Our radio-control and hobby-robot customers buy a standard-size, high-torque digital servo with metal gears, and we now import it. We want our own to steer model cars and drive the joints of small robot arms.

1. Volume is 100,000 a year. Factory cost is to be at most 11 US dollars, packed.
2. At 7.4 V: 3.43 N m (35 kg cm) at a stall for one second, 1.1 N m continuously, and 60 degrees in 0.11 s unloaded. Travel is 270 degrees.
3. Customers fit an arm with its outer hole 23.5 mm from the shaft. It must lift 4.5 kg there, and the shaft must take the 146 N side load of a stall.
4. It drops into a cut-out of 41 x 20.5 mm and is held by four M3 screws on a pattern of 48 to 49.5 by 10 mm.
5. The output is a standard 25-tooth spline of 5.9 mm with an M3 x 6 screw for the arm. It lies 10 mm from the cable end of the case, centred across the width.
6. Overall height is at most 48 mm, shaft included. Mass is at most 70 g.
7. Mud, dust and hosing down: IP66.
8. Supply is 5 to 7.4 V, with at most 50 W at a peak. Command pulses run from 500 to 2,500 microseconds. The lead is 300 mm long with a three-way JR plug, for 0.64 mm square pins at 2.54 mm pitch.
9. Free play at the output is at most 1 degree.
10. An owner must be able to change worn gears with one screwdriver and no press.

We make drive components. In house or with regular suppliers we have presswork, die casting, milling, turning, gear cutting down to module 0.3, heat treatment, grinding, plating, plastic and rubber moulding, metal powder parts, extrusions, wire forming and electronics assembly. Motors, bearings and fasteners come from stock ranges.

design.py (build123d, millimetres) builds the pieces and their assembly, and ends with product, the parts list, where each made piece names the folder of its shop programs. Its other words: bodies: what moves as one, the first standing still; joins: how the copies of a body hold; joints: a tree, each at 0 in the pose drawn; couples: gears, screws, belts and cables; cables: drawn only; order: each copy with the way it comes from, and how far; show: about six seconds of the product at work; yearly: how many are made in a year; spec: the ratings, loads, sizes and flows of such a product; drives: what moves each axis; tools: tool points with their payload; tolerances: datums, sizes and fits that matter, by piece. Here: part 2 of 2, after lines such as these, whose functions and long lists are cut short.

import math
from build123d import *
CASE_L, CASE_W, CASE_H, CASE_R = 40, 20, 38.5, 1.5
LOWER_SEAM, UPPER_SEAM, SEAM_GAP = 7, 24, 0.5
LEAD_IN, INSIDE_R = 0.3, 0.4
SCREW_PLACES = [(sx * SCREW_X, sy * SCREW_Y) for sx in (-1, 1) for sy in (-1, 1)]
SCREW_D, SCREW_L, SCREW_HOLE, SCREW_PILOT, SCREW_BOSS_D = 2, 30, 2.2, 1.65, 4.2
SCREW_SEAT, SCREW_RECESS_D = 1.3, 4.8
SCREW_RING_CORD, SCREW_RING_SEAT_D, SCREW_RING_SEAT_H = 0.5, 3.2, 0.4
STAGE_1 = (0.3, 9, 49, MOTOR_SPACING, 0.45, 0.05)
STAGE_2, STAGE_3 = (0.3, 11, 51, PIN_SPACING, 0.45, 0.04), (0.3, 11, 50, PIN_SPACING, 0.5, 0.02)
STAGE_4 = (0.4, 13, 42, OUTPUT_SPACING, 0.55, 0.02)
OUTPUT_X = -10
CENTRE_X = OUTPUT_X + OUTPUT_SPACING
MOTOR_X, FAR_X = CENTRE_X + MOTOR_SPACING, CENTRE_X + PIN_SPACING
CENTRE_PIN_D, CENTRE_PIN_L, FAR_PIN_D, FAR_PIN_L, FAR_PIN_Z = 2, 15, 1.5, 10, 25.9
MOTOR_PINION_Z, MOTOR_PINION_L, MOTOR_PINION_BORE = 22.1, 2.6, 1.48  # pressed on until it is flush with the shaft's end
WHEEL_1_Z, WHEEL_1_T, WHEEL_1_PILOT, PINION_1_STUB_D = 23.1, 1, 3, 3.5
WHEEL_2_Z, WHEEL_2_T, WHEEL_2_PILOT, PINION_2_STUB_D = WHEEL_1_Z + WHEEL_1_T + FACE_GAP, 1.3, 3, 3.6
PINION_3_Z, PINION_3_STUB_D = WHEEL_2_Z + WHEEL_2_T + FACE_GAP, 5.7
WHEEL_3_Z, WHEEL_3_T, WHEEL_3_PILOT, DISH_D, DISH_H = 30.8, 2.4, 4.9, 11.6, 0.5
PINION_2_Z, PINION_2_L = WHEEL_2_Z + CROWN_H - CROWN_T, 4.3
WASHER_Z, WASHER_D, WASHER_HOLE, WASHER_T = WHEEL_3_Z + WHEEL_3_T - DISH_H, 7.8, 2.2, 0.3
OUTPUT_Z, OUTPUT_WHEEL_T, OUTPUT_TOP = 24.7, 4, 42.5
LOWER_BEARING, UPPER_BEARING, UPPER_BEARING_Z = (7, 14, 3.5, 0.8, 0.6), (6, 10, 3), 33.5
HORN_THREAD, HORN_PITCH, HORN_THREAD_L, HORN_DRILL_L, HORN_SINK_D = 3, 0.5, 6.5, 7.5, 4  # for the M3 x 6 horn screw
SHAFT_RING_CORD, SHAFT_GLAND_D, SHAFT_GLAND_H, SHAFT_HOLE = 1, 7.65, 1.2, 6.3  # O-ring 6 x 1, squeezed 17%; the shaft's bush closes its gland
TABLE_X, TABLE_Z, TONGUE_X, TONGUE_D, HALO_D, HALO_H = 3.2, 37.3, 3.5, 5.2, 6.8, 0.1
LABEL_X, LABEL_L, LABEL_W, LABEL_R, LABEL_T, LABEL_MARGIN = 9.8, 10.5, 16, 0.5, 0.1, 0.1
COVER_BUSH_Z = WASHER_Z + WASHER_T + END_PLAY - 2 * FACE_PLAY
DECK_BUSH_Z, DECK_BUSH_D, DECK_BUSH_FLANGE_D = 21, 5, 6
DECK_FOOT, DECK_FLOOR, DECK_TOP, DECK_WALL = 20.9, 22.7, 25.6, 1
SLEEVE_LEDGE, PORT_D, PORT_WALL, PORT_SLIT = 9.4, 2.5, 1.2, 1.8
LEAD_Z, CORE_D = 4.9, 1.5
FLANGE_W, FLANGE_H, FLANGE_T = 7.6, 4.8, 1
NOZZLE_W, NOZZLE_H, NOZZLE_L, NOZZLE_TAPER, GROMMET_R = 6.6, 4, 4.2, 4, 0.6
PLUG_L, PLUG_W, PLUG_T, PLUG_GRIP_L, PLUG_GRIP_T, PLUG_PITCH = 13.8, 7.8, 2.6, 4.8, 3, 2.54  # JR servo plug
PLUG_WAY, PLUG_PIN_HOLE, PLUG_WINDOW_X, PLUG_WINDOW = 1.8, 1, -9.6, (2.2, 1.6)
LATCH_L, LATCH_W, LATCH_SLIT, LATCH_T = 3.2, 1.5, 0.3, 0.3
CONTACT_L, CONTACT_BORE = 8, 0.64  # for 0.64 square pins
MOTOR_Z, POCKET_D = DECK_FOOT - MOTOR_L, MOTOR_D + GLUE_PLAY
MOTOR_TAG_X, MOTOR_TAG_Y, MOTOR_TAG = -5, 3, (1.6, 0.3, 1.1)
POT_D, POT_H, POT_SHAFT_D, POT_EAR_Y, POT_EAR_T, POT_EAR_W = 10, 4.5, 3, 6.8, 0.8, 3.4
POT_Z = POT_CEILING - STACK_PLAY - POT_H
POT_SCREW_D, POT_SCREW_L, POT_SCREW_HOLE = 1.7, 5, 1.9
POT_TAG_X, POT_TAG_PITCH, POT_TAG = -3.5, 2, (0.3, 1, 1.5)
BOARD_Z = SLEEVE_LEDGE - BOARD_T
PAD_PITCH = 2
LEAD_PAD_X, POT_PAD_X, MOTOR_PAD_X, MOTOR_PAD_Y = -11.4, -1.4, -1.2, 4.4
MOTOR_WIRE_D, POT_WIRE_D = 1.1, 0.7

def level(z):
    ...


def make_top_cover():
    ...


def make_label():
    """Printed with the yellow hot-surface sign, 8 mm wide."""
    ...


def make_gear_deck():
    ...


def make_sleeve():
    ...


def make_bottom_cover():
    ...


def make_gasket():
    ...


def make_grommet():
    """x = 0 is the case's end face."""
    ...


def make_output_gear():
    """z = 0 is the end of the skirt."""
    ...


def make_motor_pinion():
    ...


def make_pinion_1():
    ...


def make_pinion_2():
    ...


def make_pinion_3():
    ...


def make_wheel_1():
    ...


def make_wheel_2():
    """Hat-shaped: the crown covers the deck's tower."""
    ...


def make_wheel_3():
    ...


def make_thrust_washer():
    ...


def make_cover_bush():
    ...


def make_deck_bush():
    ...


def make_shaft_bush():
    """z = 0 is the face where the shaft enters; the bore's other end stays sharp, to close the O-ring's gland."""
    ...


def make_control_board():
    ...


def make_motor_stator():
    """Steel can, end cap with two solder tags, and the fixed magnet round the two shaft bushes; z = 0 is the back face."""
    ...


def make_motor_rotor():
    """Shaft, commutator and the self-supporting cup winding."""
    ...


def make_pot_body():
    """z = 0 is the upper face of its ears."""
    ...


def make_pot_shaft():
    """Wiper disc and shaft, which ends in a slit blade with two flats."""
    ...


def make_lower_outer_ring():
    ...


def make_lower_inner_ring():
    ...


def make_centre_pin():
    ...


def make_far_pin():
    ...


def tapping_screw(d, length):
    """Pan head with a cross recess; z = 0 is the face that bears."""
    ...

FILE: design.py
def make_case_screw():
    return tapping_screw(SCREW_D, SCREW_L)


def make_pot_screw():
    return tapping_screw(POT_SCREW_D, POT_SCREW_L)


def o_ring(bore, cord):
    with BuildPart() as ring:
        Torus((bore + cord) / 2, cord / 2)
    return ring.part


def make_screw_o_ring():
    return o_ring(SCREW_D, SCREW_RING_CORD)


def make_shaft_o_ring():
    return o_ring(UPPER_BEARING[0], SHAFT_RING_CORD)


def make_plug():
    """x = 0 is the end that the lead enters; the plain face is +z, the latch windows are underneath."""
    with BuildPart() as plug:
        with BuildSketch(Plane.XZ):
            Polygon((0, -PLUG_T / 2), (0, PLUG_GRIP_T - PLUG_T / 2), (-PLUG_GRIP_L, PLUG_GRIP_T - PLUG_T / 2),
                    (-PLUG_GRIP_L - 0.5, PLUG_T / 2), (-PLUG_L, PLUG_T / 2), (-PLUG_L, -PLUG_T / 2), align=None)
        extrude(amount=PLUG_W / 2, both=True)
        chamfer(plug.edges().group_by(Axis.X)[0], LEAD_IN)
        latch_x = PLUG_WINDOW_X + PLUG_WINDOW[0] / 2
        with GridLocations(0, PLUG_PITCH, 1, 3):
            Box(PLUG_GRIP_L + CONTACT_L, PLUG_WAY, PLUG_WAY, align=(Align.MAX, Align.CENTER, Align.CENTER), mode=Mode.SUBTRACT)
            with Locations((-PLUG_L, 0)):
                Box(PLUG_L, PLUG_PIN_HOLE, PLUG_PIN_HOLE, mode=Mode.SUBTRACT)
            with Locations((PLUG_WINDOW_X, 0, -PLUG_T / 2)):
                Box(*PLUG_WINDOW, PLUG_PIN_HOLE, mode=Mode.SUBTRACT)
        # one opening across the windows, and a latch finger over each contact
        with BuildSketch(level(-PLUG_T / 2)):
            with Locations((latch_x - PLUG_WINDOW[0], 0)):
                Rectangle(PLUG_WINDOW[0] + LATCH_L, 2 * PLUG_PITCH + LATCH_W + 2 * LATCH_SLIT, align=(Align.MIN, Align.CENTER))
            with Locations(*[(latch_x, side * PLUG_PITCH) for side in (-1, 0, 1)]):
                Rectangle(LATCH_L, LATCH_W, align=(Align.MIN, Align.CENTER), mode=Mode.SUBTRACT)
        extrude(amount=LATCH_T, mode=Mode.SUBTRACT)
    return plug.part


def make_plug_contact():
    with BuildPart() as contact:
        Box(CONTACT_L, PLUG_WAY, PLUG_WAY, align=(Align.MAX, Align.CENTER, Align.CENTER))
        with Locations((-CONTACT_L, 0)):
            Box(1.5 * CONTACT_L, CONTACT_BORE, CONTACT_BORE, mode=Mode.SUBTRACT)
    return contact.part


LYING = Location((0, 0, CASE_W / 2), (90, 0, 0))


def at(x=0, y=0, z=0, turn=0, flip=False):
    return LYING * Location((x, y, z), (180 * flip, 0, turn))


def point(x, y, z):
    return [round(v, 3) for v in (LYING * Pos(x, y, z)).position]


def way(x, y, z):
    return [x, -z, y]


def meshed(wheel_turn, stage, toward):
    """How far a pinion is turned to mesh with its wheel, from which it lies in the direction toward."""
    return (toward + 180 + 180 / stage[1] - (wheel_turn - toward) * stage[2] / stage[1]) % (360 / stage[1])


GEAR_3_TURN = meshed(0, STAGE_4, 0)
GEAR_2_TURN = meshed(GEAR_3_TURN, STAGE_3, 0)
GEAR_1_TURN = meshed(GEAR_2_TURN, STAGE_2, 180)
MOTOR_TURN = meshed(GEAR_1_TURN, STAGE_1, 0)
PLUG_PLANE = Plane(origin=(-42.2, -30.4, 26.3), x_dir=(0.89, -0.45, -0.05), z_dir=(-0.374, -0.793, 0.48))
LEAD_COIL = [
    (-28.2, -5.2, 9.6, 0.3, 0.1, -1.5), (-32.1, -7.1, 8.4, 0.5, 0.3, -1.4), (-33.9, -10.3, 6.8, 0.6, 0.4, -1.3),
    (-33.6, -15.1, 5.6, 0.5, 0.4, -1.4), (-30.7, -18.7, 5.1, 0.4, 0.7, -1.3), (-27, -19.8, 5.9, 0.4, 1, -1.1),
    (-23.7, -19.1, 8.4, 0.4, 1.2, -0.8), (-21.9, -17.7, 12.4, 0.7, 1.1, -0.7), (-22, -15.5, 15.8, 0.6, 1.1, -0.8),
    (-23.6, -13.2, 17.8, 0.6, 1.1, -0.9), (-26.8, -11, 18.8, 0.5, 1.1, -0.9), (-31.6, -9.7, 18.3, 0.4, 1.1, -1),
    (-36.9, -11.7, 16.1, 0, 1, -1.2), (-39.9, -15.6, 13, 0.3, 1, -1.1), (-40.1, -19.1, 10, 0.6, 0.9, -1),
    (-37.7, -23.9, 8.4, 1.1, 0.8, -0.6), (-35, -28.4, 8, 1, 0.7, -0.9), (-32, -31.1, 9.8, 1.1, 0.7, -0.8),
    (-29.8, -31.7, 13.2, 1.2, 0.6, -0.7), (-28.9, -30.3, 17.1, 1.2, 0.7, -0.5), (-29.7, -27.2, 21.1, 1, 1, -0.5),
    (-33, -23, 24.2, 0.8, 1.1, -0.6), (-38.1, -19.5, 25.4, 0.6, 1.1, -0.8), (-42.9, -17.7, 24.3, 0.6, 1, -1),
    (-47.4, -18.5, 21.8, 0.6, 0.7, -1.2), (-49.8, -21, 18.9, 1.1, 0.5, -0.9), (-50.7, -23.8, 15.9, 1.2, 0.5, -0.6),
    (-50.4, -27.8, 12.4, 1.1, 0.9, -0.5), (-48, -32.3, 9, 0.9, 1, -0.6), (-44.6, -36.9, 6.3, 0.7, 1.1, -0.8),
    (-41.4, -39.6, 5, 0.7, 1.2, -0.7), (-37.9, -40.8, 5.9, 0.6, 1.1, -0.8), (-33.6, -41.1, 8.7, 0.5, 1.2, -0.7),
    (-29.9, -40.8, 12, 0.4, 1.3, -0.6), (-28.1, -39.5, 15.3, 0.4, 1.3, -0.7), (-27.8, -37.3, 19, 0.8, 1.1, -0.6),
    (-29.9, -33.8, 23.1, 1, 1, -0.3), (-33.8, -29.3, 26.1, 1, 1.1, 0.1), (-38.7, -25.1, 26.8, 0.9, 1.1, 0.3),
    (-43.1, -20.6, 23.4, 1.1, 1, -0.1), (-45.7, -19.2, 17.2, 1.2, 0.7, -0.5), (-46.1, -22.1, 12.9, 1.3, 0.7, -0.5),
    (-44.8, -26.6, 8.7, 1.4, 0.6, -0.1), (-42.4, -31.9, 5.3, 1.3, 0.7, 0.2), (-39.4, -36, 3.5, 1.1, 1, 0.3),
    (-36, -39.5, 3.3, 0.9, 1.1, 0.4), (-32.7, -42.5, 4.8, 0.8, 1.3, 0.3), (-29.5, -44.7, 7.7, 0.7, 1.3, -0.1),
    (-27.7, -45.2, 11.1, 1, 1, -0.5), (-27.3, -44.2, 14.7, 1.2, 0.8, -0.3), (-28.5, -42.1, 18.2, 1.3, 0.7, 0.2),
    (-31.1, -39, 21.4, 1.3, 0.5, 0.6), (-34.5, -35.6, 24.2, 1.1, 0.5, 0.9), (-38.1, -32.6, 26, 0.6, 0.6, 1.2),
]

if __name__ == "__main__":
    gasket, case_screw, screw_o_ring, pot_screw = make_gasket(), make_case_screw(), make_screw_o_ring(), make_pot_screw()
    contact = make_plug_contact()
    assembly = Compound(children=[
        at() * make_sleeve(),  # Sleeve-1
        at() * make_top_cover(),  # Top cover-1
        at() * make_gear_deck(),  # Gear deck-1
        at() * make_bottom_cover(),  # Bottom cover-1
        at(LABEL_X, 0, TABLE_Z - LABEL_T) * make_label(),  # Label-1
        *[at(z=seam) * gasket for seam in (LOWER_SEAM, UPPER_SEAM)],  # Gasket
        at(-CASE_L / 2, 0, LEAD_Z) * make_grommet(),  # Grommet-1
        *[at(x, y, SCREW_SEAT, flip=True) * case_screw for x, y in SCREW_PLACES],  # Case screw
        *[at(x, y, SCREW_SEAT + SCREW_RING_SEAT_H / 2) * screw_o_ring for x, y in SCREW_PLACES],  # Screw O-ring
        at(OUTPUT_X, 0, OUTPUT_Z) * make_output_gear(),  # Output gear-1
        at(OUTPUT_X, 0, OUTPUT_Z) * make_lower_outer_ring(),  # Lower bearing outer ring-1
        at(OUTPUT_X, 0, OUTPUT_Z) * make_lower_inner_ring(),  # Lower bearing inner ring-1
        at(OUTPUT_X, 0, UPPER_BEARING_Z) * make_shaft_bush(),  # Shaft bush-1
        at(OUTPUT_X, 0, UPPER_BEARING_Z + UPPER_BEARING[2] + SHAFT_GLAND_H / 2) * make_shaft_o_ring(),  # Shaft O-ring-1
        at(CENTRE_X, 0, DECK_FOOT) * make_centre_pin(),  # Centre pin-1
        at(FAR_X, 0, FAR_PIN_Z) * make_far_pin(),  # Far pin-1
        at(CENTRE_X, 0, DECK_BUSH_Z) * make_deck_bush(),  # Deck bush-1
        at(CENTRE_X, 0, COVER_BUSH_Z) * make_cover_bush(),  # Cover bush-1
        at(CENTRE_X, 0, WHEEL_1_Z, GEAR_1_TURN) * make_wheel_1(),  # Wheel 1-1
        at(CENTRE_X, 0, WHEEL_1_Z, GEAR_1_TURN) * make_pinion_1(),  # Pinion 1-1
        at(FAR_X, 0, WHEEL_2_Z, GEAR_2_TURN) * make_wheel_2(),  # Wheel 2-1
        at(FAR_X, 0, PINION_2_Z, GEAR_2_TURN) * make_pinion_2(),  # Pinion 2-1
        at(CENTRE_X, 0, WHEEL_3_Z, GEAR_3_TURN) * make_wheel_3(),  # Wheel 3-1
        at(CENTRE_X, 0, PINION_3_Z, GEAR_3_TURN) * make_pinion_3(),  # Pinion 3-1
        at(CENTRE_X, 0, WASHER_Z) * make_thrust_washer(),  # Thrust washer-1
        at(MOTOR_X, 0, MOTOR_Z) * make_motor_stator(),  # Motor stator-1
        at(MOTOR_X, 0, MOTOR_Z) * make_motor_rotor(),  # Motor rotor-1
        at(MOTOR_X, 0, MOTOR_PINION_Z, MOTOR_TURN) * make_motor_pinion(),  # Motor pinion-1
        at(OUTPUT_X, 0, POT_Z) * make_pot_body(),  # Potentiometer-1
        at(OUTPUT_X, 0, POT_Z) * make_pot_shaft(),  # Potentiometer shaft-1
        *[at(OUTPUT_X, side * POT_EAR_Y, POT_Z - POT_EAR_T, flip=True) * pot_screw for side in (-1, 1)],  # Potentiometer screw
        at(z=BOARD_Z) * make_control_board(),  # Control board-1
        PLUG_PLANE.location * make_plug(),  # Plug-1
        *[PLUG_PLANE.location * Pos(-PLUG_GRIP_L, side * PLUG_PITCH) * contact for side in (-1, 0, 1)],  # Plug contact
    ])

ABOVE, BELOW = way(0, 0, 1), way(0, 0, -1)
MOTOR = "coreless DC motor 1718, 7.4 V 2 A rated, 34000 rpm, 0.75 ohm, 2.05 mN m/A, 20 mN m at stall, winding to 130 C"
POT = "servo potentiometer 5 k, 320 deg of track, no end stops"
LOWER_BALL_BEARING = "open ball bearing 687 C3 7x14x3.5"
PIN_LENGTHS = "length +0/-0.2"
GREASE = "white lithium grease NLGI 2"  # 0.12 g in all, for life
LEAD = "JR servo plug with lead, 3 x 22 AWG, 300 mm, 7.4 V DC 3 A, 6 A peak"
HORN_R = 23.5  # the outer hole of the usual arm


def hinge(name, x, z, **more):
    return {"name": name, "type": "hinge", "on": "case", "moves": name, "at": point(x, 0, z), "axis": ABOVE, **more}


def mesh(follows, drive, stage, pinion_copy, wheel_copy):
    return {"follows": follows, "drive": drive, "ratio": -stage[2] / stage[1], "between": [pinion_copy, wheel_copy]}


def put(*copies, side=ABOVE, travel=15, grease=None):
    """One step of the order; grease names the faces that are greased first."""
    return {"put": list(copies), "from": side, "travel": travel, **({"grease": f"{GREASE} on {grease}"} if grease else {})}


def cable(d, colour, stations):
    """A wire on the case through (place, heading) stations; without a heading it follows its neighbours."""
    through = []
    for k, (place, heading) in enumerate(stations):
        heading = Vector(heading) if heading else Vector(stations[k + 1][0]) - Vector(stations[k - 1][0])
        through.append(["case", [round(v, 2) for v in place], [round(v, 2) for v in heading.normalized()]])
    return {"d": d, "finish": f"{colour} plastic", "through": through}


def lead_core(side, colour):
    """From its hole in the board, through the grommet and round the coil into the plug. side: 1 signal, 0 supply, -1 ground."""
    bend, outward = 3.1 * CORE_D, way(-1, 0, 0)
    return cable(CORE_D, colour, [
        (point(LEAD_PAD_X, -side * PAD_PITCH, BOARD_Z), way(-0.2, 0, -1)),
        (point(LEAD_PAD_X - bend, -side * CORE_D, LEAD_Z), outward),
        (point(-CASE_L / 2 - FLANGE_T - NOZZLE_L, -side * CORE_D, LEAD_Z), outward),
        *[(Vector(row[:3]) + side * Vector(row[3:]), None) for row in LEAD_COIL],
        (PLUG_PLANE.from_local_coords((0, side * PLUG_PITCH, 0)), -PLUG_PLANE.x_dir),
        (PLUG_PLANE.from_local_coords((-PLUG_GRIP_L, side * PLUG_PITCH, 0)), -PLUG_PLANE.x_dir)])


def motor_wire(side, colour):
    low, bend = MOTOR_Z - 0.7, 3.4 * MOTOR_WIRE_D
    return cable(MOTOR_WIRE_D, colour, [
        (point(MOTOR_X + MOTOR_TAG_X - MOTOR_TAG[0] / 2, side * MOTOR_TAG_Y, low), way(-1, side * 0.1, 0)),
        (point(MOTOR_PAD_X + bend, side * (MOTOR_TAG_Y + 0.4), low), way(-1, side * 0.25, 0)),
        (point(MOTOR_PAD_X, side * MOTOR_PAD_Y, low + bend), ABOVE),
        (point(MOTOR_PAD_X, side * MOTOR_PAD_Y, BOARD_Z), ABOVE)])


def pot_wire(side, colour):
    """Laid in a wave over the board's parts, which leaves it slack."""
    y, tag_x, tag_z, bend = side * PAD_PITCH, OUTPUT_X + POT_TAG_X, POT_Z - POT_EAR_T - POT_TAG[2] + POT_WIRE_D / 2, 4 * POT_WIRE_D
    return cable(POT_WIRE_D, colour, [
        (point(tag_x, y, tag_z), way(1, 0, 0)),
        (point((tag_x + POT_PAD_X - bend) / 2, y, tag_z - 1.2), way(1, 0, 0)),
        (point(POT_PAD_X - bend, y, tag_z), way(1, 0, 0)),
        (point(POT_PAD_X, y, tag_z - bend), BELOW),
        (point(POT_PAD_X, y, SLEEVE_LEDGE), BELOW)])


def copies(name, count):
    return [f"{name}-{k + 1}" for k in range(count)]


product = {
    "name": "35 kg coreless digital servo",
    "yearly": 100000,
    "pieces": {
        "Sleeve": {"folder": "sleeve", "material": "aluminium 6063-T6", "finish": "#12a0e0 anodised aluminium"},
        "Top cover": {"folder": "top_cover", "material": "PA6-GF30", "finish": "#262629 plastic"},
        "Gear deck": {"folder": "gear_deck", "material": "PA6-GF30", "finish": "#262629 plastic"},
        "Bottom cover": {"folder": "bottom_cover", "material": "PA6-GF30", "finish": "#262629 plastic"},
        "Label": {"folder": "label", "material": "PET", "finish": "#2ab4f5 plastic"},
        "Gasket": {"folder": "gasket", "material": "silicone", "finish": "#c8502d rubber"},
        "Grommet": {"folder": "grommet", "material": "rubber NBR", "finish": "black rubber"},
        "Output gear": {"folder": "output_gear", "material": "stainless steel 420", "finish": "stainless steel"},
        "Wheel 1": {"folder": "wheel_1", "material": "aluminium 7075-T6", "finish": "aluminium"},
        "Wheel 2": {"folder": "wheel_2", "material": "stainless steel 420", "finish": "stainless steel"},
        "Wheel 3": {"folder": "wheel_3", "material": "stainless steel 420", "finish": "stainless steel"},
        "Pinion 1": {"folder": "pinion_1", "material": "stainless steel 420", "finish": "stainless steel"},
        "Pinion 2": {"folder": "pinion_2", "material": "stainless steel 420", "finish": "stainless steel"},
        "Pinion 3": {"folder": "pinion_3", "material": "stainless steel 420", "finish": "stainless steel"},
        "Motor pinion": {"folder": "motor_pinion", "material": "brass C360", "finish": "brass"},
        "Deck bush": {"folder": "deck_bush", "material": "brass C360", "finish": "brass"},
        "Cover bush": {"folder": "cover_bush", "material": "brass C360", "finish": "brass"},
        "Shaft bush": {"folder": "shaft_bush", "material": "phosphor bronze", "finish": "brass"},
        "Thrust washer": {"folder": "thrust_washer", "material": "brass C260", "finish": "brass"},
        "Control board": {"folder": "control_board", "material": "FR4", "finish": "green plastic"},
        "Case screw": {"bought": f"TAPPING {SCREW_D}x{SCREW_L}", "finish": "blackened steel"},
        "Potentiometer screw": {"bought": f"TAPPING {POT_SCREW_D}x{POT_SCREW_L}"},
        "Screw O-ring": {"bought": f"ORING {SCREW_D}x{SCREW_RING_CORD}", "material": "rubber NBR", "finish": "black rubber"},
        "Shaft O-ring": {"bought": f"ORING {UPPER_BEARING[0]}x{SHAFT_RING_CORD}", "material": "rubber NBR", "finish": "black rubber"},
        "Centre pin": {"bought": f"hardened and ground dowel pin ISO 8734 {CENTRE_PIN_D}x{CENTRE_PIN_L}, {PIN_LENGTHS}", "material": "bearing steel 100Cr6", "finish": "steel", "grams": 0.37},
        "Far pin": {"bought": f"hardened and ground dowel pin ISO 8734 {FAR_PIN_D}x{FAR_PIN_L}, {PIN_LENGTHS}", "material": "bearing steel 100Cr6", "finish": "steel", "grams": 0.14},
        "Lower bearing outer ring": {"bought": LOWER_BALL_BEARING, "material": "bearing steel 100Cr6", "finish": "steel", "grams": 1.5},
        "Lower bearing inner ring": {"bought": LOWER_BALL_BEARING, "material": "bearing steel 100Cr6", "finish": "steel", "grams": 0.5},
        "Motor stator": {"bought": MOTOR, "material": "steel", "finish": "zinc steel", "grams": 17},
        "Motor rotor": {"bought": MOTOR, "material": "steel", "finish": "copper", "grams": 2.5},
        "Potentiometer": {"bought": POT, "material": "PBT-GF30", "finish": "dark green plastic", "grams": 0.9},
        "Potentiometer shaft": {"bought": POT, "material": "acetal (POM)", "finish": "white plastic", "grams": 0.3},
        "Plug": {"bought": LEAD, "material": "PA6", "finish": "#303033 plastic", "grams": 0.3},
        "Plug contact": {"bought": LEAD, "material": "phosphor bronze", "finish": "gold", "grams": 0.1},
    },
    "bodies": {
        "case": ["Sleeve-1"],
        "output": ["Output gear-1", "Lower bearing outer ring-1", "Potentiometer shaft-1"],
        "gear 3": ["Wheel 3-1", "Pinion 3-1"],
        "gear 2": ["Wheel 2-1", "Pinion 2-1"],
        "gear 1": ["Wheel 1-1", "Pinion 1-1"],
        "rotor": ["Motor rotor-1", "Motor pinion-1"],
    },
    "joins": [
        ["Wheel 1-1", "Pinion 1-1", "press"], ["Wheel 2-1", "Pinion 2-1", "press"], ["Wheel 3-1", "Pinion 3-1", "press"],
        ["Motor pinion-1", "Motor rotor-1", "press"], ["Motor stator-1", "Sleeve-1", "glue"],
        ["Deck bush-1", "Gear deck-1", "press"], ["Cover bush-1", "Top cover-1", "press"],
        ["Far pin-1", "Gear deck-1", "press"],
        # bush and outer ring are pressed only by their outsides: the cover and then the output gear lift off by hand
        ["Shaft bush-1", "Top cover-1", "press"], ["Lower bearing outer ring-1", "Output gear-1", "press"],
        ["Label-1", "Top cover-1", "glue"],
    ],
    # Only its grip on the h6 shaft drives the motor pinion: 0.008 to 0.02 tight.
    "tolerances": {"Motor pinion": {"features": [{"at": [0, 0, MOTOR_PINION_L / 2], "size": "H6"}]}},
    "joints": [
        hinge("output", OUTPUT_X, UPPER_BEARING_Z, range=[-135, 135]),
        hinge("gear 3", CENTRE_X, WHEEL_3_Z), hinge("gear 2", FAR_X, PINION_2_Z), hinge("gear 1", CENTRE_X, WHEEL_1_Z), hinge("rotor", MOTOR_X, DECK_FOOT),
    ],
    "couples": [
        mesh("gear 3", "output", STAGE_4, "Pinion 3-1", "Output gear-1"), mesh("gear 2", "gear 3", STAGE_3, "Pinion 2-1", "Wheel 3-1"),
        mesh("gear 1", "gear 2", STAGE_2, "Pinion 1-1", "Wheel 2-1"), mesh("rotor", "gear 1", STAGE_1, "Motor pinion-1", "Wheel 1-1"),
    ],

    # The greased train passes 0.72 of the motor's torque: 2.05 mN m/A x 371 x 0.72 is 0.55 N m an ampere.
    # The peak takes 6.3 A and the board allows 7 A, for one second; at 5 V the motor still draws 6 A, for 3.3 N m.
    # Lifting the rated torque takes 2 A and leaves 3.9 W in the hot winding, which settles near 100 C; holding it, with friction's help, takes about half that current.
    # Unloaded, 34000 rpm / 371 is 60 degrees in 0.11 s.
    "drives": [{"joint": "output", "by": ["Motor stator-1", "Motor rotor-1"], "rated": 1.1, "peak": 3.43, "speed": 545, "brake": False}],
    # The payload hangs on the user's arm, which is no piece of the servo
    "tools": [{"on": "Output gear-1", "at": point(OUTPUT_X - HORN_R, 0, OUTPUT_TOP), "payload_kg": 4.5}],
    # Supply: 5 to 7.4 V from the receiver through plug and lead (22 AWG; red plus, brown ground) to J1 of the board: 2 A at rated load, 5.5 A at a stall.
    # Logic: 3.3 V, 5 mA, from regulator U2. Command: 500 to 2500 us pulses on the orange core, to controller U1.
    # Motor: H-bridge Q1 to Q4, from J3 by two 24 AWG wires. Each gate has its own signal, and the two of a leg are interlocked by Q5 and Q6.
    # R16 and R17 meter a high side's gate charge, so that it can't lift the gate of the low side.
    # The bridge chops at 40 kHz and shorts the winding between pulses; the same state stops the motor before it reverses.
    # Shunts R6 and R7 trip U1's comparators at 7 A in the winding, pulse by pulse, and give its converter the current.
    # Sensors, to U1's converter: the potentiometer on J2 by three wires, thermistor R12 at the motor's pocket, and the supply by divider R10, R11.
    # U1's program, which is no part of this design, keeps the lead under 6 A, cuts a stall back to 2 A after a second, and any current to 1.5 A when R12 passes 80 C.
    # There is no holding brake and no stop button: pulling the plug cuts the drive.
    "cables": [lead_core(-1, "#553232"), lead_core(0, "#e62a24"), lead_core(1, "#f7922a"),
               motor_wire(1, "red"), motor_wire(-1, "black"),
               pot_wire(-1, "red"), pot_wire(0, "white"), pot_wire(1, "black")],
    "order": [
        {"group": "motor", "steps": [{"put": ["Motor stator-1", "Motor rotor-1"]}, put("Motor pinion-1", travel=5)]},
        {"group": "gear 1", "steps": [{"put": ["Pinion 1-1"]}, put("Wheel 1-1", side=BELOW, travel=3)]},
        {"group": "gear 2", "steps": [{"put": ["Wheel 2-1"]}, put("Pinion 2-1", travel=3)]},
        {"group": "gear 3", "steps": [{"put": ["Pinion 3-1"]}, put("Wheel 3-1", travel=3)]},
        {"group": "deck", "steps": [
            {"put": ["Gear deck-1"]},
            put("Deck bush-1", "Far pin-1", travel=10),
            put("Potentiometer-1", "Potentiometer shaft-1", side=BELOW, travel=18),
            put(*copies("Potentiometer screw", 2), side=BELOW, travel=8)]},
        {"group": "output", "steps": [{"put": ["Output gear-1"]}, put("Lower bearing inner ring-1", "Lower bearing outer ring-1", side=BELOW, travel=5, grease="the balls")]},
        {"group": "cover", "steps": [
            {"put": ["Top cover-1"]},
            put("Cover bush-1", "Shaft O-ring-1", side=BELOW, grease="the O-ring and its gland"),
            put("Shaft bush-1", side=BELOW, grease="its bore")]},
        {"put": ["Sleeve-1"]},
        put("@deck"),
        put("@motor", side=BELOW, travel=25),  # pushed home on the deck's pilot and peg; the glue in the pocket cures with it there
        put("Centre pin-1"),
        put("Gasket-2"),
        put("@gear 1", grease="the centre pin, the bush's flange and the motor pinion"),
        put("@gear 2", grease="the far pin, the tower's top and pinion 1"),
        put("@output", travel=12, grease="the post"),  # the potentiometer is centred first; the gear's mark points to the lead's end
        put("@gear 3", travel=18, grease="the centre pin, the end of pinion 1, pinion 2 and the output wheel"),
        put("Thrust washer-1", travel=12, grease="both its faces"),
        put("@cover", travel=22, grease="spline, ramp and journal"),  # the train is turned first, to spread the grease
        put("Control board-1", side=BELOW, travel=10),  # with the lead, threaded through the grommet, and the five wires soldered on
        {"group": "base", "steps": [{"put": ["Bottom cover-1"]}, put("Grommet-1", travel=10), put("Gasket-1", travel=6)]},
        put("@base", side=BELOW, travel=12),
        put(*copies("Screw O-ring", 4), side=BELOW, travel=4),
        put(*copies("Case screw", 4), side=BELOW, travel=33),
        put("Label-1", travel=8),
        put("Plug-1", *copies("Plug contact", 3), side=[-1, 0, 0], travel=10),  # they come crimped on the lead, before it is soldered
    ],
    "show": [{"move": {"output": 135}, "seconds": 1.5}, {"move": {"output": -135}, "seconds": 2.5},
             {"move": {"output": 60}, "seconds": 1.2}, {"move": {"output": 0}, "seconds": 0.8}],
    # The side load is the stall torque on the usual arm. The watts are what the supply must give at a start or stall; at rated load it gives 15 W.
    "spec": {"grams": 65, "volts": 7.4, "watts": 44, "ip": 66, "mates": [["Output gear-1", f"M{HORN_THREAD}"]],
             "loads": [{"joint": "output", "newton_metres": 3.43},
                       {"on": "Output gear-1", "newtons": 146, "way": way(0, -1, 0), "at": point(OUTPUT_X, 0, OUTPUT_TOP)}]},
}
